We rent rehab machines to clinics, and we want a gait trainer for people relearning to walk after a stroke or spinal injury: two powered legs on a wheeled frame that carries its own weight, with a virtual reality headset for the exercises. Ours will see several patients a day and staff who never read the manual, so refitting has to go without tools and in under five minutes, straps aside. Plan on 150 a year.

Patients are 1.55 to 1.85 m tall, up to 100 kg, and 320 to 380 mm across the hips. They come in from the front. Hips should swing from 15 degrees back to 90 forward, knees from straight to 100, at 150 degrees a second; ankles just follow, 10 degrees each way. It must briefly lift a limp straight leg to level, and hold it if the power fails. We want up to 25 kg taken off the legs, varying by no more than 6 kg as the pelvis moves 10 mm up or down. If the knees give way, catch the patient softly within 120 mm. Each forearm may lean with 400 N, and a therapist may pull with 150 N near the shoulder to steady things. Keep it under 80 kg and able to roll through a 1,200 mm door. It runs two hours on a 48 V battery at 200 W average. The headset we stock weighs about 600 g, has a rear pack of 110 x 26 x 62 mm and plugs in by USB-C; it needs a place to park. The emergency stop must work without software. IEC 60601-1 and IEC 80601-2-78 apply.

The shop is what you'd expect in this trade: lathes, mills, presses, printers, welding, sheet and tube work, and paint. Suppliers do castings, forgings, mouldings, sewing, plating and circuit boards.

The designer's answer:

**What the patient asks of the machine**

1. *Sizes.* Thigh and shank are each about a quarter of body height, so 1.55 to 1.85 m needs roughly 380 to 455 mm for each. I give the thigh 360 to 470 mm and the shank 350 to 460. With 90 mm from ankle to floor, a leg spans 800 to 1,020 mm.

2. *Loads.* The governing cases are 1,000 N hanging at the hips and 1,000 N on one foot plate. A limp straight leg held level asks an estimated 84 N m of the hip. About 51 N m is the patient's limb (10 kg at 0.17 m and 6 kg at 0.58 m, where the cuffs hold it); the rest is the machine's own leg. The limb's true centres of mass lie further out, which can add some 12 N m.

**Keeping the heels free**

3. *An arch behind, nothing across the floor.* With the longest leg, the hip 10 degrees back and the knee bent 40, the ankle trails the hip by 470 sin 10 + 460 sin 50 = 434 mm, and the heel goes further. The uprights stand 475 mm behind the hips, so a low cross-tube there would be kicked. Two side rails carry uprights instead, and beams rise at 28 degrees to a central mast that starts 720 mm up. The rails run forward beside the patient, so the hips stay well inside the 810 mm wheelbase and the front stays open.

4. *One mast, not two side columns.* Columns beside the hips would crowd the arms and need two synchronised lifts. The price of one mast is leverage: 1,220 N (patient, legs and pelvis) x 0.423 m over blocks 220 mm apart gives 1.2 kN on each of four blocks, which are rated 11.4 kN.

5. *Boom.* The same load, 367 mm ahead of the boom's rear end, makes 450 N m. A 100 x 60 x 2.5 mm tube on edge sees 22 MPa nominal. S355 gives static margin for the higher stress at the weld toes; their fatigue life is to be tested.

**Taking weight off and catching a fall**

6. *A spring, not counterweights.* Balancing the 42 kg carriage and relieving 25 kg with weights would add 67 kg and break the mass limit. A coil spring of 5.1 N/mm sits between lift nut and carriage. Its 80 mm preload gives 409 N, which floats the empty carriage. Each 3 mm turn of the handwheel then moves 15 N, or 1.5 kg, to a padded seat sling.

7. *Fall.* The carriage sinks on a hydraulic damper by at most 70 mm below neutral, then lands on a polyurethane buffer. A second, seamless sling backs up the buckled one. Two hand clamps lock the float for getting in and out.

8. *Hand lift.* A Tr16 x 3 screw holds by itself without power and sets relief finely. The full 320 mm takes 107 turns, which I accept because a change of patient uses only part of it.

**One joint module, four times**

9. *Drive.* A frameless 0.75 N m motor through a 100 to 1 strain wave set gives 0.75 x 100 x 0.7 = 52 N m continuous; the set allows 107 N m peak. A multi-stage planetary box would be longer beside the hip and would have backlash. At 180 degrees/s the motor turns 3,000 rpm. A spring-applied 1.3 N m brake on its shaft holds 130 N m at the joint.

10. *Bearing and links.* The foot stands inboard of the leg, so 1,000 N x 80 mm bends each sliding bar sideways with 80 N m. One 60 x 90 mm crossed roller bearing per joint takes that moment. The 30 x 16 mm bars see 80,000 / 1,280 = 63 MPa away from their holes. Links, bars, hip plates and foot plates are 7075-T6, with a pulsating limit of 183 MPa. The link's neck is the tight spot: flat underneath, it would see an estimated 174. Two keels beside the sleeve raise its least section modulus from about 790 to 1,130 mm3, now at their lower edges, so it sees 174 x 790 / 1,130 = 122 MPa, for under 10 g a link. A foot plate bent from 5052 would see 111 MPa in its bend against a limit of 114, so it is milled from 60 mm plate.

11. *Powered sizing.* Pins and holes would be slow and easy to set unevenly. A small gearmotor turns a self-locking Tr8 x 1.5 screw at 3 mm/s, so 110 mm takes 37 s. Thrust bearings keep the patient's weight off the motor. Ticks and index pins show the length. At the waist, a right- and left-hand screw moves both hips together between 320 and 440 mm.

12. *Ankle.* It is passive. Two preloaded springs hold the foot level: 174 N x 16 mm = 2.8 N m.

**Arms, therapist and headset**

13. A bent 30 x 2 mm arm alone would see 400 N x 577 mm = 231 N m, part of it as twist, or nearly 200 MPa at its flange against a yield of 235. A straight stay above it shares the load. A hand lever clamps the rest on the arm, because a screw would need a hex key at each refit. 50 N on its 44 mm handle makes 2.2 N m, and so about 2.2 kN in its M5 stud. At a friction of 0.15 that grips the arm with 2 x 0.15 x 2,200 = 660 N, and with 9.9 N m against turning, which is 400 N leaning 25 mm to one side.

14. The control box rides on the carriage, so no cable crosses the lift. A bent hanger on it carries the therapist's padded loop and a dock for the headset's rear pack.

**Power and stopping**

15. A 48 V, 10 Ah pack holds 480 Wh. The stop button opens two channels. Either one drops a relay for each leg and cuts gate drivers and brake coils on every servo board, so the brakes close without any program. Two sleeved looms follow each leg, one looping past the hip and one past the knee, and a thin lead runs on to the force sensors under the foot.

**How 150 a year gets made**

- Frame: sawn and laser-cut steel, welded and powder coated. The lift rails' pads are milled after welding, because welding would spoil their line.
- Links, bars, foot plates, pelvis plate and hip plates: milled; motor and gear housings: turned. Six hundred modules a year don't justify casting tools.
- Covers: ABS thermoformed over one tool for left and right, with at least 3 degrees of draft, then routed differently.
- Box and hoods: cut and bent sheet. Dock, heel cups and cover blocks: printed PA12.
- Bought: rails, reducers, motors, brakes, bearings, screws, castors, damper and battery.

**Assembly and service**

1. Weld the frame, mill the pads, coat, and fit castors and lift rails.
2. Build the carriage with spring and damper, hang it on the blocks, and wind in the lift screw.
3. Build the waist drive on its plate and bolt it to the boom.
4. Build each module on its link. No press force may pass the rotor bearings' balls: the lower bearing goes on the bare shaft, the upper is pressed by both rings, and the rotor hub goes on last.
5. Hang the legs, fit box and looms, and test the stop circuit.
6. Add cuffs, covers, slings, handles, arms and headset.

For service, the covers come off with four screws each. A snap-in cap over each joint uncovers the encoder and the brake's hand release. The arm, back, seat and leg pads come off for washing.

**Check against the brief**

The model below still lacks the monitor and the bellows called for in this list. Both must be made before its release.

- Entry from the front: met; nothing crosses between the rails there.
- Height 1.55 to 1.85 m: met at average proportions, which need 380 to 455 mm; the thigh gives 360 to 470 and the shank 350 to 460. That spares the shank only 5 mm, so its range has to be checked against body measurements before release.
- Hips 320 to 380 mm: met; 417 mm stays clear between the belt clamps at the widest setting. Thick thighs need a wide waist setting.
- Hip and knee range: met, -17 to 103 and 0 to 120 degrees against -15 to 90 and 0 to 100. The controller must keep knee less hip angle under 80 degrees, or 60 with the feet high, to keep heels off the frame, so the knee reaches 100 only with the hip over 20 forward, or 40 with the feet high; no hard stop does this. Protection of the heels from a fault in the controller: missed. A monitor separate from the controller must watch both angles and the feet's height, and open the stop circuit in time for the brakes to halt the heel short of the frame; its trip angles, for low and high feet, have to be worked out.
- Ankle: met, 15 degrees each way against 10.
- Speed: met by rating, 180 degrees/s against 150.
- Straight-leg lift: to be tested with the heaviest patient. 84 N m, or about 96 with the limb's true centres, lies between the rating of 52 and the peak of 107, so only short lifts are possible. At 96 the motor must give 96 / (100 x 0.7) = 1.4 N m, nearly twice its rating; its peak torque has to be confirmed with the maker. The brake's 130 N m holds it.
- Relief: met at rest, up to 30 kg against 25, changing by 51 N (5.2 kg) over 10 mm against 6 kg. What the damper, friction and the carriage's inertia add in walking is to be tested.
- Catching a fall: to be tested. The float allows 95 mm from its very top; the buffer's squeeze and any slack in the sling come on top, and must share the 25 mm left of the 120.
- Patient of 100 kg: to be tested in fatigue. The estimates are 122 MPa at the link's neck and 111 at the root of the foot plate's tab, against 183. The tab is loaded across the grain of the rolled plate, where the metal is weaker, so the test must cover it too.
- Forearm 400 N and therapist's pull 150 N: to be tested. Whether a forearm can lean more than 25 mm to one side, and so turn its rest, has to be worked out; if it can, the clamp needs more grip.
- Mass: 66 kg estimated, to be weighed.
- Door: met, under 1,040 mm against 1,200, over turned-out castor pedals and strap loops.
- Run time: 480 / 200 = 2.4 h, met at that draw with a new pack; one that has aged below 400 Wh must be replaced.
- Refit in five minutes: lift, waist, legs, forearm rests and straps need no tools; time to be tested, with staff who haven't read the manual. A forearm rest moves along its arm, but its height follows the hips.
- Headset parking: met; the dock's 26.4 mm slot takes the 26 mm pack.
- Stop without software: met by circuit; both standards to be tested. The 5 mm gaps at the ankle's shoulders have no guard: missed. A soft bellows must keep fingers out of them through the whole swing; its folds, and its hold round pin, plungers and the foot's lead, have to be worked out.
- 150 a year: these processes suit it, and nothing needs a costly tool; the milling and turning hours for 600 modules have still to be added up against the shop's.

design.py (build123d, millimetres) builds the pieces and their assembly, and ends with product, the parts list, where each made piece names the folder of its shop programs. Its other words: bodies: what moves as one, the first standing still; joins: how the copies of a body hold; joints: a tree, each at 0 in the pose drawn; stops: copies that meet at the end of a range; couples: gears, screws, belts and cables; followers: pushed along until they touch; rolls: how it runs on the floor; springs: their two ends; order: each copy with the way it comes from, and how far; show: about six seconds of the product at work; along: threaded on before the wire is fixed; slings: cloth or cord fast to two bodies; bends: pressed aside as the other moves; carries: the load of its use; yearly: how many are made in a year; spec: the ratings, loads, sizes and flows of such a product; drives: what moves each axis; tools: tool points with their payload; harnesses: wires and cables with their ends, holds and runs, cut to length. Part 1 of 6:

FILE: design.py
"""Lower limb rehabilitation exoskeleton: two powered legs on a sprung pelvis, carried by a wheeled frame."""

import math
from collections import namedtuple
from functools import cache

from build123d import *


SIDES = (-1, 1)  # the wearer's right, then left; forward is -y

# Frame
TUBE, TUBE_WALL, TUBE_R = 60, 2, 4
STRUT_WALL = 1.5  # of braces and gussets
TRACK = 820
RAIL_FRONT, RAIL_LENGTH, RAIL_TOP = -495, 890, 180
FRAME_Y = 220  # plane of uprights, beams and mast
BEND_Z, BEAM_SLOPE = 780, 28
BRACE_LEG, GUSSET_LEG = 180, 108
VENT = 4  # lets the air out of closed tubes during welding
MAST_W, MAST_WALL, MAST_R, MAST_Z, MAST_LENGTH = 120, 2.5, 5, 730, 700
MAST_PLATE_T = 10
RIB_REACH, RIB_H, RIB_TOE, RIB_T, RIB_Y = 70, 24, 6, 4, 21  # on top of the beams, out of the heels' way
CASTOR_YS, CASTOR_TURNS = (-460, 350), (-15, -35, 20, -35)
WHEEL_D, WHEEL_W, WHEEL_GAP, TRAIL = 100, 30, 28, 33
BOSS_D, BOSS_FLANGE, BOSS_T, BOSS_LENGTH = 24, 48, 4, 20  # takes an M12 castor stem

# Handles and forearm rests
PIPE_D, HANDLE_WALL, ARM_WALL = 30, 1.2, 2
HANDLE_Z, HANDLE_SPAN, HANDLE_R, HANDLE_SWEEP, HANDLE_STUB, HANDLE_RUN = 1193, 310, 60, 45, 45, 205
HANDLE_FLANGE = (50, 58, 5)
RIVET_HOLE, RIVET_HEAD_T, RIVET_LENGTH = 7, 1, 12  # blind rivet nuts M5
GRIP_D, GRIP_LENGTH = 38, 186
STUD_D, STUD_LENGTH = 8, 24  # hangs under the right handle's upper bend
ARM_X, ARM_Z, ARM_KNEE_Y, ARM_CROWN, ARM_TIP, ARM_RS = 145, 1126, 50, (-170, 1154), (-414, 1124), (120, 300)  # crown and tip: y, z
ARM_FLANGE = (70, 120, 6)
STAY_D, STAY_WALL, STAY_RISE, STAY_LUG_T, STAY_LUG_Y = 18, 1.5, 42, 6, -300
ARM_CAP_D, ARM_CAP_LENGTH, ARM_CAP_T, ARM_CAP_STRETCH = 38, 30, 4, 0.7
REST_X, REST_BACK, REST_LENGTH, REST_R, REST_WALL, REST_ARC, SADDLE_H = 368, 40, 140, 60, 4, 60, 30  # the rest stands REST_BACK behind the arm's tip
REST_Y, WING, WING_SWEEP = -22, 36, 40
REST_PAD_T, REST_PAD_LIP, REST_STRAP_W, REST_STRAP_T, REST_STRAP_Y, REST_STRAP_LAP, REST_STRAP_SLOPE = 10, 5, 90, 4, -18, 18, 25
LOOP_WIRE, LOOP_SPAN, LOOP_TURN = 4, 26, 114
REST_HUB_R, REST_BRACKET_T, REST_STRUT_X, REST_STRUT_W = 22, 20, 68, 6
PINCH_Z, PINCH_W, PINCH_FOOT, PINCH_GAP, PINCH_STUD = -23, 26, -30, 4, 25

# Profile rails, size 15
GUIDE_W, GUIDE_H, GUIDE_PITCH, GUIDE_SINK = 15, 15, 60, 5.3
BLOCK_W, BLOCK_LENGTH, BLOCK_H, BLOCK_HOLES = 34, 61.4, 28, 26

# Lift and float
# With the wearer standing in the seat sling, each turn of the handwheel takes 1.5 kg off the legs, up to 30; one who lets go sinks on the damper by SINK, and then sits firm
LIFT_RANGE, FLOAT, SINK, LIFT_LEAD, LIFT_REACH = (-85, 235), 25, 70, 3, 24
LIFT_GUIDE_X, LIFT_GUIDE_LENGTH, PAD_W, PAD_T, PAD_EDGE = 45, 680, 20, 8, 2
LIFT_BLOCK_YS = (-85, 135)  # above the pelvis centre, as are the next
CARRIAGE_T, CARRIAGE_W, CARRIAGE_FOOT, WINDOW_W, NOTCH_W, WING_WINDOW = 12, 130, -138, 42, 60, (46, 68)
LUG_W, LUG_H, LUG_DEPTH, LUG_YS, LUG_SPIGOT = 54, 20, 31, (-126, 165), 8
NUT_FLANGE_T, NUT_GUIDE_W, NUT_GUIDE_H, NUT_D, NUT_H = 8, 54, 14, 22, 44
SPRING_SEAT_T, SPRING_GUIDE_D, LIFT_STOP, LIFT_STOP_X = 3, 33, (20, 20, 4), 23
BUFFER_D, BUFFER_BORE, BUFFER_T, REBOUND_T = 30, 17, 20, 8
LIFT_JOURNAL_D, LIFT_JOURNAL_DROP, LIFT_BUSH_D = 17, 4, 19  # the thread ends this far under the mast head, and passes the bush without touching it
COLLAR_D, COLLAR_W, COLLAR_GAP = 22, 12, 1.5  # DIN 705 for a shaft of 12
FLOAT_SPRING = {"wire": 5, "outer": 44, "active_coils": 21, "free_length": 293}  # 5.1 N/mm: a step's 10 mm change the relief by 51 N
DAMPER_D, DAMPER_LENGTH, DAMPER_ROD_D, DAMPER_ROD_LENGTH, DAMPER_STUDS = 15, 132, 6, 125, (6, 12)
LOCK_Y, LOCK_W, LOCK_LENGTH, LOCK_HOLES, LOCK_LEVER_Z, LOCK_STUD = 88, 40, 25, 17, 10, 10  # a clamp on each rail makes the carriage rigid for getting in and out
GUARD_W, GUARD_DEPTH, GUARD_T, GUARD_GAP, GUARD_SCREW_Y = 52, 18, 1.2, 0.5, 5
FINGER_STRIP, FINGER_STRIP_Y = (15, 126, 8), 10.5

# Pelvis
PELVIS_Y, PELVIS_Z = -50, 990
PELVIS_W, PELVIS_H, PELVIS_T = 296, 120, 12
BOOM_H, BOOM_WALL, BOOM_R = 100, 2.5, 5
BOOM_FLANGE, BOOM_FLANGE_T, BOOM_BOLTS, BOOM_SPACER, DOWEL_D = (104, 120), 10, (84, 100), 20, 6
WAIST_GUIDE_Y, WAIST_SCREW_Z, WAIST_LEAD, WAIST_CLEAR = 33, 14, 2, (320, 440)
SLIDE_X, SLIDE_W, SLIDE_H, SLIDE_T, SLIDE_PAD = 108, 62, 104, 12, 17
END_T, END_H, WAIST_MOTOR_LENGTH = 8, 100, 78
GEAR_MODULE, GEAR_TEETH, GEAR_FACE, GEAR_LENGTH, GEAR_BACKLASH = 1.5, 30, 6, 14, 0.15
POST_H, POST_DEPTH, LIMIT_D, LIMIT_PITCH = 44, 67, 5, 0.5
LIMIT_XS, LIMIT_FACE, LIMIT_GAP, FLAG_T, FLAG_LAP = (140, 66), 1, 1, 3, 0.5  # at each stop the flag's edge has passed a switch's centre by FLAG_LAP
HOOD_WALL, HOOD_W, HOOD_BACK, HOOD_FRONT, HOOD_PORT = 1.2, 354, -62, 44, 12
BACK_W, BACK_H, BACK_T, BACK_RISE, BACK_PAD_T = 180, 200, 4, 50, 25
BRACKET_H, BRACKET_T, BRACKET_R = 70, 15, 90
BELT_W, BELT_T, WEBBING_T, PLY_GAP = 70, 5, 2, 0.02
SLING_W, SLING_TILT, SEAT_PAD_W, SEAT_PAD_T = 50, 30, 90, 8  # the seat sling hangs rearward from both hip plates, under the buttocks
BUCKLE_SPAN, SLIDER_D, KEEPER_W, KEEPER_T, KEEPER_SEAM = 28, 8, 16, 1, 0.4  # the buckle, and the sleeve that holds the sling's end

# Legs
HIP_X, HIP_Y, HIP_Z = 211, -255, 878  # inner face of the hip plate, on the hip axis
THIGH, THIGH_RANGE = 385, (360, 470)
SHANK, SHANK_RANGE = 380, (350, 460)
HIP_RANGE, KNEE_RANGE, ANKLE_SWING = (-17, 103), (0, 120), 15  # the controller keeps knee less hip under 80 (60 with the soles over 100 off the floor), so the heels stay off mast and beams
HIP_POSE, KNEE_POSE = (-5, 2), (7, 0)
ANKLE_POSE = (12, 0)

# Drive module: x runs down the link, z outward along the joint axis from the output arm's inner face
HEAD_R, LINK_END, NECK_X, NECK_HALF, END_HALF, END_R, NECK_R = 55, 275, 30, 38, 29, 9, 100
HEAD_Z, FLOOR_Z, RIM_Z, RIM_T = 8.5, 26, 31, 2.5
NECK_RIB_YS, RIB_HOLE_DEPTH, HEAD_FILLET = (17, 45), 8.5, 2  # the line of the ribs' inner face, at the joint axis and at the link's end
KEEL_Y, KEEL_W, KEEL_ENDS = 27, 5, (80, 110)  # under the neck, between the sleeve and the sweep of the arm above
OUTPUT_BOSS_D, OUTPUT_BOSS_RUN, HIP_NECK_RISE = 68, 36, 2  # the boss runs on over the arm's neck; on the hip plate lower, under the slings
BAR_W, BAR_T, BAR_PLAY, ARM_T, HIP_PLATE_W = 30, 16, 0.05, 8, 50
LINER_T, LINER_W = 0.5, 6  # the bar slides on polymer tape
SLEEVE_START, SLEEVE_END, SLEEVE_W, SLEEVE_Z = 60, 272, 48, -4
TICK_START, TICK_PITCH, TICKS, TICK_W, TICK_DEPTH = 120, 10, 12, 2.5, 0.4
INDEX_D, INDEX_LENGTH, INDEX_Z, INDEX_FLOOR, EDGE_LINER_W = 3, 16, 13, 11, 10  # a pin in each edge of the bar runs along the ticks, from the first at the shortest length
COVER_TOP, COVER_WALL, COVER_EDGE_R, HUB_CAP_R, HUB_CAP_HOLE, HUB_CAP_Z = 90, 2, 8, 37.5, 70, 88.5
INSERT_D, INSERT_HOLE, COVER_BLOCK_W, COVER_BLOCK_TOP, LOOM_WAY, NOTCH_TOP = 5, 4.8, 8.4, 38, 11, 50
GLUE_FACES, GLUE_GAP = ((22, COVER_BLOCK_TOP), (COVER_BLOCK_W, 48)), 0.04  # width and top of the blocks' flanges
COVER_SEAM = 0.4  # the cover stands on its blocks, with its trimmed edge clear of the link's rim
COVER_LEVELS = [(0, RIM_Z), (0.6, 42), (1.2, 53), (4.2, 76), (9, COVER_TOP + 2)]  # how far the wall has leaned in, at what height
COVER_RIDGE = [(-HEAD_R, COVER_TOP), (50, COVER_TOP, 110), (118, 77, 500), (236, 69, 150), (LINK_END, 59)]  # x, height, radius of the blend
KEYPAD_X, KEYPAD_Z, KEYPAD_L, KEYPAD_W, KEYPAD_LAP = 92, 45, 34, 17, 2
BEARING_Z, BEARING_BORE, BEARING_D, BEARING_W, BEARING_PITCH = 10.5, 60, 90, 13, 74.2  # crossed rollers
NIP = 0.15  # hub and gear flange stop short by this, so that their screws clamp the bearing's rings
HUB_Z, HUB_FLOOR, HUB_BORE, SHIM_T, OUTPUT_BOSS, OUTPUT_DOWEL_D, FLANGE_DOWEL_D = 3.5, 9.2, 53, 0.5, 3, 5, 3
SPLINE_Z, SPLINE_D, SPLINE_W, CUP_DEPTH, CUP_BOSS, CUP_BORE, CUP_BOSS_T = 31, 70, 7.5, 21.3, 32, 16, 4.3  # strain wave set 20
RATIO, WAVE_TOP, WAVE_BORE = 100, 43.2, 9
WAVE_HUB_D, INPUT_SEAL, ROD_SEAL, SPLINE_SEAL = 21, (29, 4), (6, 2), (52, 1)  # lip seals: outside and width; O-ring: bore and cord
BEARING_SEAL, BULKHEAD_TOP, SEAL_BOSS_D, HEAD_ROOM_D = (77.2, 71.2, 1.2), 41, 34, 5.8
PLUG_T, ROD_D, ROD_FOOT, ROD_TOP, MAGNET_D = 2, 3, 7, 81.6, 6
FLANGE_R, FLANGE_TOP, HOUSING_R, HOUSING_Z, HOUSING_TOP, CAP_TOP = 52, 30, 42, 35.5, 66.5, 70
STATOR_Z, STATOR_D, STATOR_BORE, STACK, WINDING, ROTOR_BORE, ROTOR_Z, ROTOR_H = 47, 70, 51, 10, 5, 40, 46, 14  # frameless motor 70 x 10
OUTLET_W, OUTLET_Z, HALL_OUTLET = 16, 60.6, (-5, 63.9)  # ways out for the phase leads and the Hall sensors' leads
SHAFT_D, SHAFT_END_D, SHAFT_BORE, SHAFT_TOP, FLAT = 10, 8, 4, 78, 0.5
BALL_ZS, BALL_D, BALL_W, BALL_SEAT = (49, 61.5), 19, 5, 18.99  # ball bearings 6800
BRAKE_Z, BRAKE_D, BRAKE_H = 69, 56, 14.5
RELEASE_TAB, RELEASE_FOOT, RELEASE_TOP = (4, 14, 2.5), 3, 18.5  # reach, width and thickness of the brake's hand release, which stands up into the hub cap's hole
STANDOFF, ENCODER_SIZE, SERVO_SIZE, SERVO_X = 15, (28, 74, 1), (110, 52, 1.6), 135
STOP_R, STOP_D, STOP_LENGTH, STOP_OUT, STOP_OVER = 50, 6, 16, 4.5, 1
LEAD_Z, LEAD, LEAD_D, NUT_LENGTH, NUT_W, NUT_FOOT, SLOT_START, SLOT_END = 29, 1.5, 8, 20, 18, (14, 2), 63, 270.5  # length drive
MOUNT_D, MOUNT_W, MOUNT_ZS, THRUST_BLOCK_T, MOUNT_T, LEDGE_Z, STEADY_X, STEADY_T = 24, 44, (23, 33.5), 11, 10, 20.5, 59, 7
RACE_D, RACE_H, RACE_WASHER, LEAD_COLLAR, JOURNAL_D, END_PLAY = 16, 5, 1.6, 2.5, 5, 0.05  # thrust ball bearings F8-16M
LENGTH_MOTOR, LENGTH_SHAFT_D, MOUNT_WEB = 56, 4, 2.8
CLIP_SPOTS, CLIP_REACH, FOOT_CLIP_REACH, CLIP_T, LOOM_D, SOLE_LEAD_D = ((55, 27), (216, 21)), 11, 10, 2.4, 6.5, 4  # where the looms enter and leave

# Cuffs: distance below the joint, inner radius of the shell, radius over the pad as drawn closed, angle of the shell's rear edge, height of the pad, length of the strap's loose end
Cuff = namedtuple("Cuff", "drop shell_r limb_r rear pad_h tail")
THIGH_CUFF, CALF_CUFF, THIGH_PAD_DROP = Cuff(170, 100, 88, 55, 110, 135), Cuff(108, 80, 76, 36, 130, 125), 12
# The shells are shallow and the straps close the cuff: thighs of 130 to 190 lie in them, at a waist of twice the thigh plus 60 or more
# The calf shell stays beside the leg, clear of the thigh with the knee fully bent
CUFF_WALL, CUFF_H, CUFF_FRONT, CUFF_PAD_T, CUFF_BOSS, CUFF_SEAT, CUFF_EDGE_R = 5, 84, 50, 5, 4, 48, 12
STRAP_W, TAIL_RS = 70, (24, 5)
STRAP_CLAMP, STRAP_LAP, STRAP_SCREW_YS = (14, STRAP_W, 3), 14, (-24, 0, 24)  # the straps lie on the shell's ends for that many degrees
SPOT_FACE, KEY_HOLE = 8, 9  # seats the screw heads under the pad; lets the driver through the calf shell to the cover screws

# Ankle and foot
SHOULDER_W, SHOULDER_R, SHOULDER_TOP, EYE_R, PIN_D = 48, 4, -30, 11, 12  # the shortest shank leaves a finger 45 between shoulders and link
STIRRUP_W, STIRRUP_Z, STIRRUP_T, STIRRUP_R, CHEEK_END, STIRRUP_END = 48, 3, 16, 13, 26, 74
BUSH_D, BUSH_FLANGE, BUSH_LENGTH, ANKLE_PLAY = 14, 20, 7, 0.1  # a flanged bush in each cheek
ANKLE_SPRING = {"wire": 2, "outer": 10, "active_coils": 15, "free_length": 53.2, "fitted_length": 45}  # shot-peened; 174 N hold the foot level with 2.8 N m
ANKLE_SPRING_Y, SPRING_BORE, NOSE_D, NOSE_LENGTH, PLUNGER_HEAD, PLUNGER_TRAVEL = 16, 10.2, 5, 14, 3, 5
ANKLE_HEIGHT, FOOT_X, FOOT_W, TOE, HEEL, FOOT_T, FOOT_BEND_R, TAB_H, SOLE_T = 90, 139, 110, 145, 100, 8, 12, 57, 6
TAB_W, TAB_KNEE, TAB_RELIEF_D = 110, 24, 12  # the tab that rises to the stirrup, and the round relief at each end of its root
HEEL_R, HEEL_H, HEEL_T, INSOLE_T = 45, 50, 3, 6
INSTEP_Y, INSTEP_W, INSTEP_H = -55, 60, 98
INSTEP_CLAMP, BELT_CLAMP = (12, 54, 3), (24, 48, 4)  # strips over the screwed ends of the webbing
SENSOR_T, SENSOR_TAIL_Y = 0.5, -94

# Control box
BOX_W, BOX_H, BOX_DEPTH, BOX_HOOD_T, BOX_Z, BOX_STANDOFF, BOX_TAB = 210, 282, 158, 1.5, 1058, 80, 20
BOX_T, BOX_BEND_R, BOX_RELIEF = 3, 4, 10  # the tray carries the therapist's pull from the hanger to the standoffs
BATTERY, BATTERY_Z, BATTERY_STRAP_W, BATTERY_STRAP_T, BATTERY_PAD = (150, 95, 110), 103.5, 50, 2, (60, 46, 25)
POWER_SIZE, POWER_Y, POWER_Z = (180, 90, 1.6), 152, 12
COMPUTER, COMPUTER_Y = (100, 58, 26), 246
RESISTOR, RESISTOR_FEET, RESISTOR_FOOT_T, RESISTOR_SPOT = (15, 50, 15), (21.4, 39.7), 2.5, (87, 42)
BUTTON_X, BUTTON_Z, CHARGE_SPOT, USB_SPOT, GLAND_XS, GLAND_Z = 80, 30, (-78, 222), (-38, 20.5), (-82, 82, -48, 48), 24
REMOTE, REMOTE_Y, CRADLE_H, HOLDER_T, HOLDER_WALL = (70, 130, 28), 165, 55, 4, 2.5
BOARD_R, SWITCH_TAB = 3, 3.5

# Padded loop behind the right shoulder, by which the therapist steadies the floating carriage
PULL_LENGTH, PULL_R, PULL_CLOSE, PULL_FOLD_R, PULL_LEAN, PULL_PAD_W, PULL_PAD_T, PULL_PAD_RUN = 182, 26, 22, 10, 36, 62, 6, 86
PULL_CLAMP, PULL_LAP, PULL_RISE = (16, 46, 3), 12, 30

# Headset: sizes from the middle of the head, at the height of the eyes
HEADSET_Z = 1678
VISOR_ROWS = [(-40, 184, 98), (-100, 188, 102), (-170, 168, 86)]  # y, width, height
VISOR_FRONT, VISOR_FRONT_R, VISOR_EDGE_R, WINDOW, WINDOW_T = -168, 220, 5, (160, 78), 1.2
FACE_Y, FACE_R, FACE_CUSHION, CUSHION_SIZE, CUSHION_DROP, NOSE_R, LENS_D, LENS_PITCH = -104, 130, 16, (176, 104), 4, 18, 40, 63
BAND_W, BAND_T, BAND_HALF, BAND_Y, BAND_Z, BAND_SLOPE, CROWN_Z, CROWN_W = 30, 5, 95, -86, 24, 11, 104, 26
PACK, PACK_R, PACK_Y, PACK_Z, HEADSET_SOCKET = (110, 26, 62), 8, 152, -24, (-14, -114, 56)
DOCK_W, DOCK_FRONT_WALL, DOCK_REAR_WALL, DOCK_FLOOR, DOCK_PLAY, DOCK_BARB = 44, 8, 3, 5, 0.2, 0.8
HANGER_W, HANGER_T, HANGER_R, HANGER_Z, HANGER_FOOT, HANGER_END, HANGER_CLIP_RISE = 40, 5, 8, 74, 50, 32, 102

# Sizes that follow from the others
MITRE, BEAM_RUN = (90 - BEAM_SLOPE) / 2, (TRACK - MAST_W) / 2
ELBOW_Z = BEND_Z - TUBE / 2 * math.tan(math.radians(MITRE))  # where the axes of upright and beam meet
RIB_Z = ELBOW_Z + BEAM_RUN * math.tan(math.radians(BEAM_SLOPE)) + TUBE / 2 / math.cos(math.radians(BEAM_SLOPE))
MAST_FRONT, MAST_TOP = FRAME_Y - TUBE / 2, MAST_Z + MAST_LENGTH
AXLE_Z = WHEEL_D / 2 - (RAIL_TOP - TUBE - BOSS_T)
LIFT_SCREW_Z, THRUST_Z = MAST_Z - MAST_PLATE_T, MAST_TOP + MAST_PLATE_T - 2
LIFT_THREAD = (30, MAST_TOP - LIFT_JOURNAL_DROP - LIFT_SCREW_Z)
TAPER, COVER_DRAFT = (NECK_HALF - END_HALF) / (LINK_END - NECK_X), COVER_LEVELS[1][0] / (COVER_LEVELS[1][1] - RIM_Z)
CARRIAGE_Y = MAST_FRONT - PAD_T - BLOCK_H
CARRIAGE_FRONT = CARRIAGE_Y - CARRIAGE_T
LIFT_Y, DAMPER_Y = MAST_FRONT - LIFT_REACH, CARRIAGE_FRONT - GUARD_DEPTH / 2
COLLAR_Z = LIFT_SCREW_Z - COLLAR_GAP - COLLAR_W / 2
LIFT_NUT_Z = PELVIS_Z + LUG_YS[0] + LUG_H / 2 + REBOUND_T + FLOAT
NUT_GUIDE_Z = LIFT_NUT_Z + NUT_FLANGE_T
SPRING_Z, SPRING_TOP = NUT_GUIDE_Z + NUT_GUIDE_H + SPRING_SEAT_T, PELVIS_Z + LUG_YS[1] - LUG_H / 2
GUARD_ENDS = (LUG_YS[0] - LUG_H / 2, LUG_YS[1] + LUG_H / 2)
WAIST_RANGE = tuple(clear / 2 - HIP_X for clear in WAIST_CLEAR)
POST_W = 2 * (SLIDE_X + WAIST_RANGE[0]) - SLIDE_W
FLAG_XS = (LIMIT_XS[1] - SLIDE_X - WAIST_RANGE[0] - FLAG_LAP, LIMIT_XS[0] - SLIDE_X - WAIST_RANGE[1] + FLAG_LAP)
FLAG_Z = LIMIT_FACE + LIMIT_GAP + FLAG_T
WAIST_MOTOR_Z = WAIST_SCREW_Z - GEAR_MODULE * GEAR_TEETH
BRACKET_START = (SLIDE_X - SLIDE_W / 2, PELVIS_Y - BLOCK_H - SLIDE_PAD - BRACKET_T / 2)
BRACKET_END = (HIP_X + BAR_T + BRACKET_T / 2, HIP_Y - HIP_PLATE_W / 2)
HOOD_TOP, HOOD_WINDOWS = PELVIS_H / 2 + HOOD_WALL, ((TUBE + 2, BOOM_H + 2), (PELVIS_W + 2, BRACKET_H + 2))
HANDLE_FOOT = RIVET_HEAD_T + HANDLE_FLANGE[2]
ARM_Y = CARRIAGE_FRONT - ARM_FLANGE[2]
ARM_FLANGE_Z, TROUGH_Z = ARM_Z + STAY_RISE / 2, SADDLE_H + REST_WALL + REST_R
TRAVEL = THIGH_RANGE[1] - THIGH_RANGE[0]
INDEX_WAY = (TICK_START - INDEX_D, TICK_START + TRAVEL + INDEX_D)
MOUNT_X = SLOT_START + NUT_LENGTH + TRAVEL
MOTOR_X = MOUNT_X + THRUST_BLOCK_T + MOUNT_T
LINING = BAR_PLAY + LINER_T
TAIL_Z = BAR_T + LINING
BEARING_TOP, CUP_Z = BEARING_Z + BEARING_W, SPLINE_Z - CUP_DEPTH
PLUG_TOP = CUP_Z + CUP_BOSS_T + PLUG_T
BULKHEAD_Z, SEAL_Z, SHAFT_FOOT = SPLINE_Z + SPLINE_W + 0.1, SPLINE_Z + SPLINE_W + 0.8 * SPLINE_SEAL[1], SPLINE_Z - 3
SEAL_TOP, STATOR_SEAT_D = SEAL_Z + INPUT_SEAL[1], STATOR_D - 2
SERVO_Z, ENCODER_Z = FLOOR_Z + STANDOFF, CAP_TOP + STANDOFF
RIB_STANDOFF = SERVO_Z - RIM_Z
CUFF_HEAD = CUFF_BOSS + CUFF_WALL + 1
CHEEK_IN, CHEEK_OUT = ANKLE_PLAY + 1, ANKLE_PLAY + BUSH_LENGTH  # from the faces of the shank bar
STIRRUP_TOP = (SHOULDER_W / 2 - SHOULDER_R) * math.sin(math.radians(ANKLE_SWING)) + SHOULDER_R * (1 - math.cos(math.radians(ANKLE_SWING)))
TAB_X = HIP_X + STIRRUP_Z - FOOT_X
BOX_Y, BOX_FRONT = CARRIAGE_FRONT - BOX_STANDOFF, BOX_DEPTH + BOX_HOOD_T + 0.5
DOCK_Z = PACK_Z - PACK[2] / 2 - DOCK_FLOOR
HEADSET_Y = BOX_Y - HANGER_Z - HANGER_FOOT + HANGER_END / 2 - PACK_Y

CLEARANCE = {2: 2.4, 2.5: 2.9, 3: 3.4, 4: 4.5, 5: 5.5, 6: 6.6, 8: 9}
CAP_HEAD = {2: 3.8, 2.5: 4.5, 3: 5.5, 4: 7, 5: 8.5, 6: 10, 8: 13}
BUTTON_HEAD = {2.5: (4.7, 1.4), 3: (5.7, 1.65), 4: (7.6, 2.2), 5: (9.5, 2.75), 6: (10.5, 3.3), 8: (14, 4.4)}
PITCH = {2: 0.4, 2.5: 0.45, 3: 0.5, 4: 0.7, 5: 0.8, 6: 1, 8: 1.25, 12: 1.75}
BASE = (Align.CENTER, Align.CENTER, Align.MIN)
HANG = (Align.CENTER, Align.CENTER, Align.MAX)
UP, DOWN = Vector(0, 0, 1), Vector(0, 0, -1)
LEFT, RIGHT = Vector(1, 0, 0), Vector(-1, 0, 0)
REAR, FRONT = Vector(0, 1, 0), Vector(0, -1, 0)


def sin(angle):
    return math.sin(math.radians(angle))


def cos(angle):
    return math.cos(math.radians(angle))


def tan(angle):
    return math.tan(math.radians(angle))


def polar(radius, angle):
    return radius * cos(angle), radius * sin(angle)


def circle(diameter, count, start=0):
    return [polar(diameter / 2, start + k * 360 / count) for k in range(count)]


def grid(xs, ys):
    return [(x, y) for x in xs for y in ys]


def both(offset, about=0):
    return about - offset, about + offset


def guide_holes(length):
    count = int((length - 12) // GUIDE_PITCH) + 1
    return [(k - (count - 1) / 2) * GUIDE_PITCH for k in range(count)]


def tail_half(x):
    return NECK_HALF + (END_HALF - NECK_HALF) * (x - NECK_X) / (LINK_END - NECK_X)


# Hole patterns, each shared by the pieces that it joins
HANDLE_FLANGE_HOLES = grid(both(16), both(21))
HANDLE_HOLES = [(x, end + y) for end in both(HANDLE_SPAN / 2) for x, y in HANDLE_FLANGE_HOLES]
ARM_HOLES = grid(both(24), both(49))
TROUGH_SCREW_ANGLES, SHELL_CORNER = both(20), 14
BLOCK_PATTERN = grid(both(BLOCK_HOLES / 2), both(BLOCK_HOLES / 2))
LIFT_BLOCK_HOLES = [(x + u, y + v) for x, y in grid(both(LIFT_GUIDE_X), LIFT_BLOCK_YS) for u, v in BLOCK_PATTERN]
LOCK_PATTERN = grid(both(LOCK_HOLES / 2), both(LOCK_HOLES / 2))
CARRIAGE_HOLES = LIFT_BLOCK_HOLES + [(x + u, LOCK_Y + v) for x in both(LIFT_GUIDE_X) for u, v in LOCK_PATTERN]
FINGER_SCREW_YS = both(20)
FINGER_STRIP_HOLES = grid(both(LIFT_GUIDE_X), [FINGER_STRIP_Y + y for y in FINGER_SCREW_YS])
GUARD_HOLES = [(0, y + GUARD_SCREW_Y) for y in LUG_YS]
LUG_XS = both(17)
NUT_GUIDE_HOLES = grid(both(21), [0])
LIFT_STOPS = grid(both(LIFT_STOP_X), (NUT_GUIDE_Z + LIFT_RANGE[0] - LIFT_STOP[1] / 2, NUT_GUIDE_Z + NUT_GUIDE_H + LIFT_RANGE[1] + LIFT_STOP[1] / 2))
BOOM_HOLES, BOOM_DOWELS = grid(both(BOOM_BOLTS[0] / 2), both(BOOM_BOLTS[1] / 2)), grid(both(BOOM_BOLTS[0] / 2), [0])
WAIST_GUIDE_HOLES = grid(guide_holes(PELVIS_W), both(WAIST_GUIDE_Y))
WAIST_BLOCK_HOLES = [(u, y + v) for y in both(WAIST_GUIDE_Y) for u, v in BLOCK_PATTERN]
WAIST_NUT_HOLES = grid([14], both(9))
WAIST_MOTOR_HOLES = [(x, WAIST_MOTOR_Z + y) for x, y in circle(22, 4, 45)]
END_HOLES = grid(both(42), [-PELVIS_T / 2])
LIMIT_HOLES, FLAG_HOLES = [(-x, 0) for x in LIMIT_XS], grid([sum(FLAG_XS) / 2], both(8.5))
POST_HOLES = grid(both(16), both(15))
SLIDE_HOLES = grid(both(22), both(27))
HOOD_HOLES = grid(both(125), [-PELVIS_T / 2])
HIP_HOLES = grid(both(22, HIP_Z - PELVIS_Z), both(13))
BELT_SCREW_ZS = both(14)
BELT_HOLES = [(HIP_Z - PELVIS_Z + z, 0) for z in BELT_SCREW_ZS]
BRACKET_CLIP_Y = -215
OUTPUT_HOLES, OUTPUT_DOWELS = circle(46, 8, 22.5), circle(46, 2)
CUP_HOLES = circle(24, 8)
SPLINE_HOLES = circle(62, 16)
FLANGE_HOLES, FLANGE_DOWELS = circle(98, 8, 22.5), circle(98, 2, 90)
HOUSING_HOLES = circle(78, 4, 45)
BRAKE_HOLES = circle(50, 3, 60)
ENCODER_HOLES = grid([-8], both(31))
SERVO_HOLES = grid(both(51, SERVO_X), both(22))
SLEEVE_HOLES = grid((65, 108, 244), both(19.5))
LINER_SPOTS = grid([0], both((BAR_W - LINER_W) / 2 + LINING))
COVER_HOLES = grid((74, 260), both(19.5))
THRUST_BLOCK_HOLES, MOUNT_HOLES = (grid([x], both(17.5)) for x in (MOUNT_X + THRUST_BLOCK_T / 2, MOTOR_X - MOUNT_T / 2))
STEADY_HOLES = grid([STEADY_X], both(8))
LENGTH_DRIVE_HOLES = STEADY_HOLES + THRUST_BLOCK_HOLES + MOUNT_HOLES
LEAD_HOLE_YS, NUT_HOLE_YS = both(8.5), both(5)
CLIP_HOLES = [(x + CLIP_REACH, side * y) for x, y in CLIP_SPOTS for side in SIDES]
CUFF_HOLES = grid(both(15), both(19.5))
STOP_ANGLES = (sum(HIP_RANGE) / 2, -sum(KNEE_RANGE) / 2)  # of a left leg; a right leg takes the other two holes
PLUNGER_HOLES = grid(both(ANKLE_SPRING_Y), [STIRRUP_Z + STIRRUP_T / 2])
TAB_HOLES, FOOT_CLIP_HOLE = grid((37, 55), [0]), (46, 0)
TAB_RELIEFS = grid([TAB_X - FOOT_T - FOOT_BEND_R], both((TAB_W + TAB_RELIEF_D) / 2))
HEEL_HOLES = [(-46, 45), (46, 45), (0, HEEL - 9)]
INSTEP_HOLES = grid(both(43), both(13, INSTEP_Y))
BOX_HOLES = grid(both(50), (40, 135))
BOX_TAB_HOLES = grid((12, BOX_H - 12), (30, BOX_DEPTH - 30))
POWER_HOLES = grid(both(85), both(40, POWER_Y)) + grid([0], both(20, POWER_Y))
COMPUTER_HOLES = grid(both(42), both(20, COMPUTER_Y))
HOLDER_HOLES = grid([0], both(18, COMPUTER_Y))
BATTERY_HOLES = grid(both(BATTERY[0] / 2 + 14), [BATTERY_Z])
LOUVRES, LOUVRE = grid((45, 55, 65, 215, 225, 235), [BOX_DEPTH / 2]), (70, 4)
CLINCH = {3: (4.2, 6.3, 1.5), 4: (5.4, 7.9, 2)}  # self-clinching nuts: hole, body, height
HANGER_HOLES, DOCK_HOLES, PULL_SCREW_YS = grid(both(12), both(16, HANGER_Z + 23)), grid(both(12), [PACK_Y]), both(14)
RESISTOR_SPOTS, RESISTOR_PATTERN = grid(both(RESISTOR_SPOT[0]), RESISTOR_SPOT[1:]), [(side * RESISTOR_FEET[0] / 2, side * RESISTOR_FEET[1] / 2) for side in SIDES]
RESISTOR_HOLES = [(x + u, y + v) for x, y in RESISTOR_SPOTS for u, v in RESISTOR_PATTERN]
BOX_WALL_HOLES = [(BOX_HOLES, CLEARANCE[6]), (POWER_HOLES, 4.2), (COMPUTER_HOLES, CLEARANCE[3]), (HOLDER_HOLES, CLEARANCE[4]), ([CHARGE_SPOT], 16.2), (RESISTOR_HOLES, CLINCH[3][0])]
BOX_FLOOR_HOLES = [(grid(GLAND_XS, [GLAND_Z]), 12.3), (BATTERY_HOLES, CLINCH[4][0])]
BOX_LID_HOLES = [([(BUTTON_X, BUTTON_Z)], 22.3), ([(-BUTTON_X, BUTTON_Z)], 20), ([USB_SPOT], 15), (HANGER_HOLES, CLINCH[4][0])]

# Boards: size, places of the screws, their holes
SERVO_BOARD = (SERVO_SIZE, [(x - SERVO_X, y) for x, y in SERVO_HOLES], 3.2)
ENCODER_BOARD = (ENCODER_SIZE, ENCODER_HOLES, 2.7)
POWER_BOARD = (POWER_SIZE, [(x, y - POWER_Y) for x, y in POWER_HOLES], 3.2)

# Sawn tubes: length on the axis, mitre at the start, mitre at the end
RAIL_CUT = (RAIL_LENGTH, 0, 0)
UPRIGHT_CUT = (ELBOW_Z - RAIL_TOP, 0, MITRE)
BEAM_CUT = (BEAM_RUN / cos(BEAM_SLOPE), -MITRE, BEAM_SLOPE)
BRACE_CUT = (BRACE_LEG / cos(45), -45, 45)
GUSSET_CUT = (2 * GUSSET_LEG * cos(MITRE), 90 - MITRE, MITRE - 90)
BOOM_CUT = (CARRIAGE_FRONT - BOOM_SPACER - PELVIS_Y - PELVIS_T - 2 * BOOM_FLANGE_T, 0, 0)


def bent_through(corners, radii):
    """The path of a tube from corner to corner, with a bend of each radius."""
    legs = [Vector(b) - Vector(a) for a, b in zip(corners, corners[1:])]
    path, normal = [legs[0].length], legs[0].cross(legs[1])
    for before, after, radius in zip(legs, legs[1:], radii):
        angle, turned_to = before.get_angle(after), before.cross(after)
        twist = math.degrees(math.atan2(normal.cross(turned_to).dot(before.normalized()), normal.dot(turned_to)))
        path[-1] -= radius * tan(angle / 2)
        path += [(radius, angle, twist), after.length - radius * tan(angle / 2)]
        normal = turned_to
    return path


# Bent stock: a number is a straight, (radius, angle, twist before it) a bend
ARM_CORNERS = [(ARM_X, ARM_Y, ARM_Z), (ARM_X, ARM_KNEE_Y, ARM_Z), (REST_X, *ARM_CROWN), (REST_X, *ARM_TIP)]
ARM_PATHS = [bent_through([(side * x, y, z) for x, y, z in ARM_CORNERS], ARM_RS) for side in SIDES]
ARM_DIP = math.degrees(math.atan2(ARM_CROWN[1] - ARM_TIP[1], ARM_CROWN[0] - ARM_TIP[0]))
HANDLE_PATH = [HANDLE_STUB, (HANDLE_R, HANDLE_SWEEP, 0), HANDLE_RUN, (HANDLE_R, 90, 90), HANDLE_SPAN - 2 * HANDLE_R,
               (HANDLE_R, 90, 0), HANDLE_RUN, (HANDLE_R, HANDLE_SWEEP, -90), HANDLE_STUB]
BRACKET_PATH = [BRACKET_END[0] - BRACKET_START[0] - BRACKET_R, (BRACKET_R, 90, 0), BRACKET_START[1] - BRACKET_END[1] - BRACKET_R]
STAY_END, STAY_LUG_Z = (REST_X, STAY_LUG_Y), ARM_TIP[1] + (STAY_LUG_Y - STAY_LUG_T / 2 - ARM_TIP[0]) * tan(ARM_DIP)
STAY_SPLAY = math.degrees(math.atan2(STAY_END[0] - ARM_X, ARM_Y - STAY_END[1]))
STAY_CUT = (math.dist(STAY_END, (ARM_X, ARM_Y)), STAY_SPLAY, STAY_SPLAY)


def trace(path, thickness):
    """Stations (x, z, heading) along the underside of a strip. A number is a straight, (inner radius, angle) a bend; a positive angle folds up."""
    stations = [(0, 0, 0)]
    for step in path:
        x, z, heading = stations[-1]
        if isinstance(step, tuple):
            radius, angle = (step[0] + thickness if step[1] > 0 else -step[0]), step[1]
            stations.append((x + radius * (sin(heading + angle) - sin(heading)), z - radius * (cos(heading + angle) - cos(heading)), heading + angle))
        else:
            stations.append((x + step * cos(heading), z + step * sin(heading), heading))
    return stations


def arched(side, angle, span, thickness):
    """A symmetric strip: two like sides and an arch of that angle between them, with its ends span apart."""
    x, z, heading = trace(side, thickness)[-1]
    middle = heading + angle / 2
    radius = (span / 2 - x * cos(middle) - z * sin(middle)) / sin(angle / 2)
    return [*side, (radius - thickness, angle), *side[::-1]]


def eye(way, lap):
    """Webbing that goes round the wire of a loop or buckle, and back onto itself."""
    return [(LOOP_WIRE / 2, way * 200), 10, (3, -way * 20), lap]


# Strips: path, thickness, width
BELT_END, BELT_LAP, BELT_R = 45, 20, 65  # straight end, from its edge to the screws, radius round the hip
BELT_ARCH = arched([BELT_END, (BELT_R, 70), 6], 40, 2 * HIP_X - WEBBING_T, BELT_T)
BELT_STRIP = ([*BELT_ARCH[:5], (BELT_R, 45)], BELT_T, BELT_W)  # from the left hip plate; the tab from the right one closes it by hook and loop
BELT_TAB_STRIP = ([BELT_END, (BELT_R + BELT_T, 70), 6, (BELT_ARCH[3][0] + BELT_T, 26)], WEBBING_T, 50)
SLING_LAP, SLING_SIDE, SAFETY_SIDE, BUCKLE_DROP, SLING_TAIL = 26, [60, (40, 18), 100, (55, 60), 5], [60, (40, 5), 100, (70, 73), 5], 42, 28
SLING_SPAN, SLIDER_X = 2 * HIP_X - BELT_T - WEBBING_T, BUCKLE_SPAN - LOOP_WIRE / 2 - WEBBING_T - SLIDER_D / 2
SLING_STEP = (SLIDER_D - LOOP_WIRE) / 2 + PLY_GAP  # the sling lies this much further in than the tab
SLING_ARCH = arched(SLING_SIDE, 24, SLING_SPAN - 2 * WEBBING_T - SLING_STEP / cos(SLING_SIDE[1][1]), WEBBING_T)
SLING_RUN = SLING_SIDE[2] - BUCKLE_DROP - SLIDER_X + SLING_STEP * tan(SLING_SIDE[1][1])
# From the left hip plate over the buckle's end bar, round its sliding bar, through the nip between the two bars, and back under itself
SLING_STRIP = ([*SLING_ARCH[:-3], SLING_RUN, (SLIDER_D / 2 + PLY_GAP, -270), (LOOP_WIRE / 2, 90), SLING_TAIL], WEBBING_T, SLING_W)
KEEPER_R = WEBBING_T + PLY_GAP / 2
KEEPER_STRIP = ([(SLING_W - KEEPER_SEAM) / 2, (KEEPER_R, 180), SLING_W, (KEEPER_R, 180), (SLING_W - KEEPER_SEAM) / 2], KEEPER_T, KEEPER_W)
SAFETY_STRIP = (arched(SAFETY_SIDE, 24, SLING_SPAN, WEBBING_T), WEBBING_T, SLING_W)  # one length, with no seam and no buckle; it hangs slack under the seat sling
SLING_TAB_STRIP = ([*SLING_SIDE[:2], BUCKLE_DROP, *eye(-1, 24)], WEBBING_T, SLING_W)  # from the right hip plate, box-stitched round the buckle's frame
SEAT_PAD_STRIP = ([(radius - SEAT_PAD_T, angle) for radius, angle in SLING_ARCH[5:6]], SEAT_PAD_T, SEAT_PAD_W)
SLING_HOLES = [[(SLING_LAP - z * cos(SLING_TILT), -side * z * sin(SLING_TILT)) for z in BELT_SCREW_ZS] for side in SIDES]
TROUGH, REST_PAD = (REST_R, REST_WALL, REST_LENGTH), (REST_R - REST_PAD_T, REST_PAD_T, REST_LENGTH + 2 * REST_PAD_LIP)  # inner radius, thickness, length
REST_STRAP_SPAN = 2 * ((REST_R + REST_WALL + REST_STRAP_T) * sin(REST_ARC) + (WING - REST_STRAP_LAP) * cos(REST_ARC))
REST_STRAP_RUN, REST_END_LAP, REST_END_LOOSE = 44, 30, [(60, -12), 34]
REST_STRAP_STRIP = (arched([REST_STRAP_LAP, (6, 180 - REST_ARC - REST_STRAP_SLOPE), REST_STRAP_RUN], 2 * REST_STRAP_SLOPE, REST_STRAP_SPAN, REST_STRAP_T), REST_STRAP_T, REST_STRAP_W)
REST_END_STRIP = ([REST_END_LAP, (REST_STRAP_STRIP[0][3][0] + REST_STRAP_T, 2 * REST_STRAP_SLOPE), REST_STRAP_RUN, *REST_END_LOOSE, *eye(1, 10)], WEBBING_T, REST_STRAP_W)  # over the crown and out to the loop
PULL_RETURN = (PULL_R * (1 + cos(PULL_CLOSE)) - (PULL_FOLD_R + WEBBING_T) * (1 - cos(PULL_CLOSE)) - PLY_GAP) / sin(PULL_CLOSE)
PULL_BIGHT = [PULL_LENGTH, (PULL_R, 180 + PULL_CLOSE), PULL_RETURN, (PULL_FOLD_R, -PULL_CLOSE)]
PULL_STRIP = ([*PULL_BIGHT, trace(PULL_BIGHT, WEBBING_T)[-1][0]], WEBBING_T, SLING_W)
PULL_PAD_STRIP = ([PULL_PAD_RUN, (PULL_R + WEBBING_T, 180 + PULL_CLOSE), PULL_PAD_RUN], PULL_PAD_T, PULL_PAD_W)
HANGER_RISE = HEADSET_Z + DOCK_Z - BOX_Z - BOX_H - 2 * (HANGER_R + HANGER_T)
HANGER_STRIP = ([HANGER_FOOT, (HANGER_R, 90), HANGER_RISE, (HANGER_R, 90), HANGER_END], HANGER_T, HANGER_W)
INSTEP_T, INSTEP_FOOT = 3, 12
INSTEP_RISE = [(INSTEP_T, 90), INSTEP_H - FOOT_W / 2 - 2 * INSTEP_T]
INSTEP_STRIP = ([INSTEP_FOOT, *INSTEP_RISE, (FOOT_W / 2 - INSTEP_T, 160)], INSTEP_T, INSTEP_W)
INSTEP_TAB_STRIP = ([INSTEP_FOOT + INSTEP_T, *INSTEP_RISE, (FOOT_W / 2, 150)], INSTEP_T, INSTEP_W)  # closes over the strap by hook and loop
INSTEP_START = FOOT_W / 2 - 2 * INSTEP_T - INSTEP_FOOT
BATTERY_SIDE = [17, (BATTERY_STRAP_T, 90), BATTERY[1] - 3 * BATTERY_STRAP_T, (BATTERY_STRAP_T, -90)]
BATTERY_STRIP = ([*BATTERY_SIDE, BATTERY[0] + 1 - 2 * BATTERY_STRAP_T, *BATTERY_SIDE[::-1]], BATTERY_STRAP_T, BATTERY_STRAP_W)
BATTERY_STRAP_HALF = trace(*BATTERY_STRIP[:2])[-1][0] / 2
CUFF_PAD_ENDS, STRAP_END, STRAP_TAB_END, TAIL_ARC, SHORT_TAIL_END, TAIL_TURNS = (210, 144), 187, 171, (125, 275), 280, (-30, 0)

def round_limb(cuff, edge, end, lift=0):
    """The way from the shell's edge to the limb, on a tangent, and round it to the end; lift is its height over the shell's inside."""
    x, y = polar(cuff.shell_r - CUFF_EDGE_R, edge)
    x, rise = x - cuff.shell_r + cuff.limb_r, cuff.limb_r - CUFF_EDGE_R - lift
    landing = math.degrees(math.atan2(y, x) + math.acos(rise / math.hypot(x, y)))
    return [(CUFF_EDGE_R + lift, landing - edge), math.sqrt(x * x + y * y - rise * rise), (cuff.limb_r, end - landing)]


def strap_anchors(cuff):
    return cuff.rear - STRAP_LAP / 2, STRAP_LAP / 2 - CUFF_FRONT


def cuff_shell_strip(cuff):
    return [(cuff.shell_r, CUFF_FRONT + cuff.rear)], CUFF_WALL, CUFF_H


def cuff_pad_strip(cuff):
    front, rear = (round_limb(cuff, edge, end) for edge, end in zip((CUFF_FRONT, cuff.rear), CUFF_PAD_ENDS))
    outside = [*front[::-1], *cuff_shell_strip(cuff)[0], *rear]
    return [(step[0] - CUFF_PAD_T, step[1]) if isinstance(step, tuple) else step for step in outside], CUFF_PAD_T, cuff.pad_h


def cuff_strap_strip(cuff, tab=False):
    """The strap starts on the shell's rear end, the tab on its front end."""
    edge, end = (CUFF_FRONT, STRAP_TAB_END) if tab else (cuff.rear, STRAP_END)
    return [(cuff.shell_r + CUFF_WALL, STRAP_LAP), *round_limb(cuff, edge, end, CUFF_WALL)], WEBBING_T, STRAP_W


def cuff_tail_strip(cuff, loose=True):
    radius = cuff.limb_r + WEBBING_T
    return [(radius, TAIL_ARC[1] - TAIL_ARC[0]), cuff.tail] if loose else [(radius, SHORT_TAIL_END - TAIL_ARC[0])], WEBBING_T, STRAP_W - 10


# Turned pieces: outside and bore as (radius, z), from the lowest face upward
BOSS_TURN = ([(BOSS_FLANGE / 2, -BOSS_T), (BOSS_FLANGE / 2, 0), (BOSS_D / 2 - 0.1, 0), (BOSS_D / 2 - 0.1, BOSS_LENGTH - BOSS_T)],
             [(6, -BOSS_T), (6, BOSS_LENGTH - BOSS_T)])
SLEEVE_TOP, SEAT_R = SPRING_TOP - LUG_SPIGOT - BUFFER_T - SINK - SPRING_Z, FLOAT_SPRING["outer"] / 2
SLEEVE_STEP, SLEEVE_BORE = LIFT_NUT_Z + NUT_H + 1 - SPRING_Z, 17
SPRING_SLEEVE_TURN = ([(SEAT_R, -SPRING_SEAT_T), (SEAT_R, 0), (SPRING_GUIDE_D / 2, 0), (SPRING_GUIDE_D / 2, SLEEVE_TOP)],
                      [(NUT_D / 2 + 0.25, -SPRING_SEAT_T), (NUT_D / 2 + 0.25, SLEEVE_STEP), (SLEEVE_BORE / 2, SLEEVE_STEP), (SLEEVE_BORE / 2, SLEEVE_TOP)])
GEAR_TIP_R = GEAR_MODULE * (GEAR_TEETH / 2 + 1)
GEAR_TURN = ([(GEAR_TIP_R, 0), (GEAR_TIP_R, GEAR_FACE), (9, GEAR_FACE), (9, GEAR_LENGTH)], [(3, 0), (3, GEAR_LENGTH)])
HUB_TURN = ([(BEARING_BORE / 2, HUB_Z + NIP), (BEARING_BORE / 2, BEARING_TOP), (34, BEARING_TOP), (34, BEARING_TOP + 2)],
            [(CUP_BORE / 2, HUB_Z + NIP), (CUP_BORE / 2, HUB_FLOOR), (HUB_BORE / 2, HUB_FLOOR), (HUB_BORE / 2, BEARING_TOP + 2)])
PLUG_TURN = ([(CUP_BORE / 2 - 0.01, HUB_Z + 1), (CUP_BORE / 2 - 0.01, PLUG_TOP - PLUG_T), (CUP_BOSS / 2, PLUG_TOP - PLUG_T), (CUP_BOSS / 2, PLUG_TOP)], [])
ROD_SEAT, MAGNET_SEAT = ROD_D + 0.05, MAGNET_D + 0.1
MAGNET_CUP_TURN = ([(4, ROD_TOP - 3), (4, ROD_TOP + 1.2)], [])
FLANGE_TURN = ([(BEARING_D / 2 - 0.015, BEARING_TOP), (BEARING_D / 2 - 0.015, FLOOR_Z + NIP), (FLANGE_R, FLOOR_Z + NIP), (FLANGE_R, FLANGE_TOP), (HOUSING_R, FLANGE_TOP), (HOUSING_R, HOUSING_Z)],
               [(41.5, BEARING_TOP), (41.5, FLOOR_Z), (HUB_BORE / 2, FLOOR_Z), (HUB_BORE / 2, SPLINE_Z), (SPLINE_D / 2, SPLINE_Z), (SPLINE_D / 2, HOUSING_Z - 2),
                (SPLINE_D / 2 + 1.2, HOUSING_Z - 2), (SPLINE_D / 2 + 1.2, HOUSING_Z)])  # the last step takes an O-ring 70 x 1.5
HOUSING_TURN = ([(HOUSING_R, HOUSING_Z), (HOUSING_R, HOUSING_TOP)],
                [(SPLINE_D / 2, HOUSING_Z), (SPLINE_D / 2, BULKHEAD_Z), *[(SPLINE_SEAL[0] / 2 + SPLINE_SEAL[1], z) for z in (BULKHEAD_Z, SEAL_Z)], (INPUT_SEAL[0] / 2, SEAL_Z), (INPUT_SEAL[0] / 2, SEAL_TOP),
                 (STATOR_SEAT_D / 2, SEAL_TOP), (STATOR_SEAT_D / 2, STATOR_Z), (STATOR_D / 2 + 0.025, STATOR_Z), (STATOR_D / 2 + 0.025, HOUSING_TOP)])
CAP_TURN = ([(12.5, BALL_ZS[0]), (12.5, HOUSING_TOP - 1.3), (STATOR_D / 2 + 0.01, HOUSING_TOP - 1.3), (STATOR_D / 2 + 0.01, HOUSING_TOP), (HOUSING_R, HOUSING_TOP), (HOUSING_R, CAP_TOP)],
            [(BALL_SEAT / 2, BALL_ZS[0]), (BALL_SEAT / 2, BALL_ZS[0] + BALL_W), (8.5, BALL_ZS[0] + BALL_W), (8.5, BALL_ZS[1]), (BALL_SEAT / 2, BALL_ZS[1]), (BALL_SEAT / 2, BRAKE_Z),
             (BRAKE_D / 2 + 0.1, BRAKE_Z), (BRAKE_D / 2 + 0.1, CAP_TOP)])
ROTOR_HUB_TURN = ([(8, WAVE_TOP), (8, SEAL_TOP + 1), (22, SEAL_TOP + 1), (22, ROTOR_Z), (ROTOR_BORE / 2 - 0.015, ROTOR_Z), (ROTOR_BORE / 2 - 0.015, STATOR_Z + STACK + 1)],
                  [(SHAFT_D / 2, WAVE_TOP), (SHAFT_D / 2, BALL_ZS[0] - 1), (17, BALL_ZS[0] - 1), (17, STATOR_Z + STACK + 1)])
SHAFT_TURN = ([(WAVE_BORE / 2, SHAFT_FOOT), (WAVE_BORE / 2, WAVE_TOP), (SHAFT_D / 2 + 0.02, WAVE_TOP), (SHAFT_D / 2 + 0.02, BALL_ZS[0] - 1), (6.3, BALL_ZS[0] - 1), (6.3, BALL_ZS[0]),
               (SHAFT_D / 2, BALL_ZS[0]), (SHAFT_D / 2, BRAKE_Z + 0.5), (SHAFT_END_D / 2 - 0.015, BRAKE_Z + 0.5), (SHAFT_END_D / 2 - 0.015, SHAFT_TOP)],
              [(SHAFT_BORE / 2, SHAFT_FOOT), (SHAFT_BORE / 2, SHAFT_TOP)])
PIN_HEAD_Z = BAR_T + 2 * CHEEK_OUT + 2 * ANKLE_PLAY
PIN_TURN = ([(PIN_D / 2, -3), (PIN_D / 2, PIN_HEAD_Z), (8, PIN_HEAD_Z), (8, PIN_HEAD_Z + 2)], [])
GROOVE_W, GROOVE_DEPTH = 1.1, 0.2  # DIN 471, shafts 9 and 10; 0.25 deep on 12
SHAFT_GROOVES = [(WAVE_BORE - 2 * GROOVE_DEPTH, SPLINE_Z - GROOVE_W), (SHAFT_D - 2 * GROOVE_DEPTH, BALL_ZS[1] + BALL_W)]  # diameter, lower edge
PIN_GROOVES = [(PIN_D - 0.5, -GROOVE_W)]
PLUNGER_SEAT = NOSE_LENGTH + PLUNGER_HEAD
PLUNGER_TURN = ([(1.5, 0), (NOSE_D / 2 - 0.03, 0.6), (NOSE_D / 2 - 0.03, NOSE_LENGTH), (5, NOSE_LENGTH), (5, PLUNGER_SEAT), (2.7, PLUNGER_SEAT),
                 (2.7, PLUNGER_SEAT + ANKLE_SPRING["fitted_length"] - PLUNGER_TRAVEL)], [])
LEAD_IN, TIGHT = 0.3, 0.02  # chamfer, and what a hole for a pressed pin is reamed under size


# Features that many pieces share


def facing(origin, way, x_dir=None):
    """A place whose z points that way."""
    return Plane(origin, x_dir or (REAR if abs(Vector(way).X) > 0.9 else LEFT), way).location
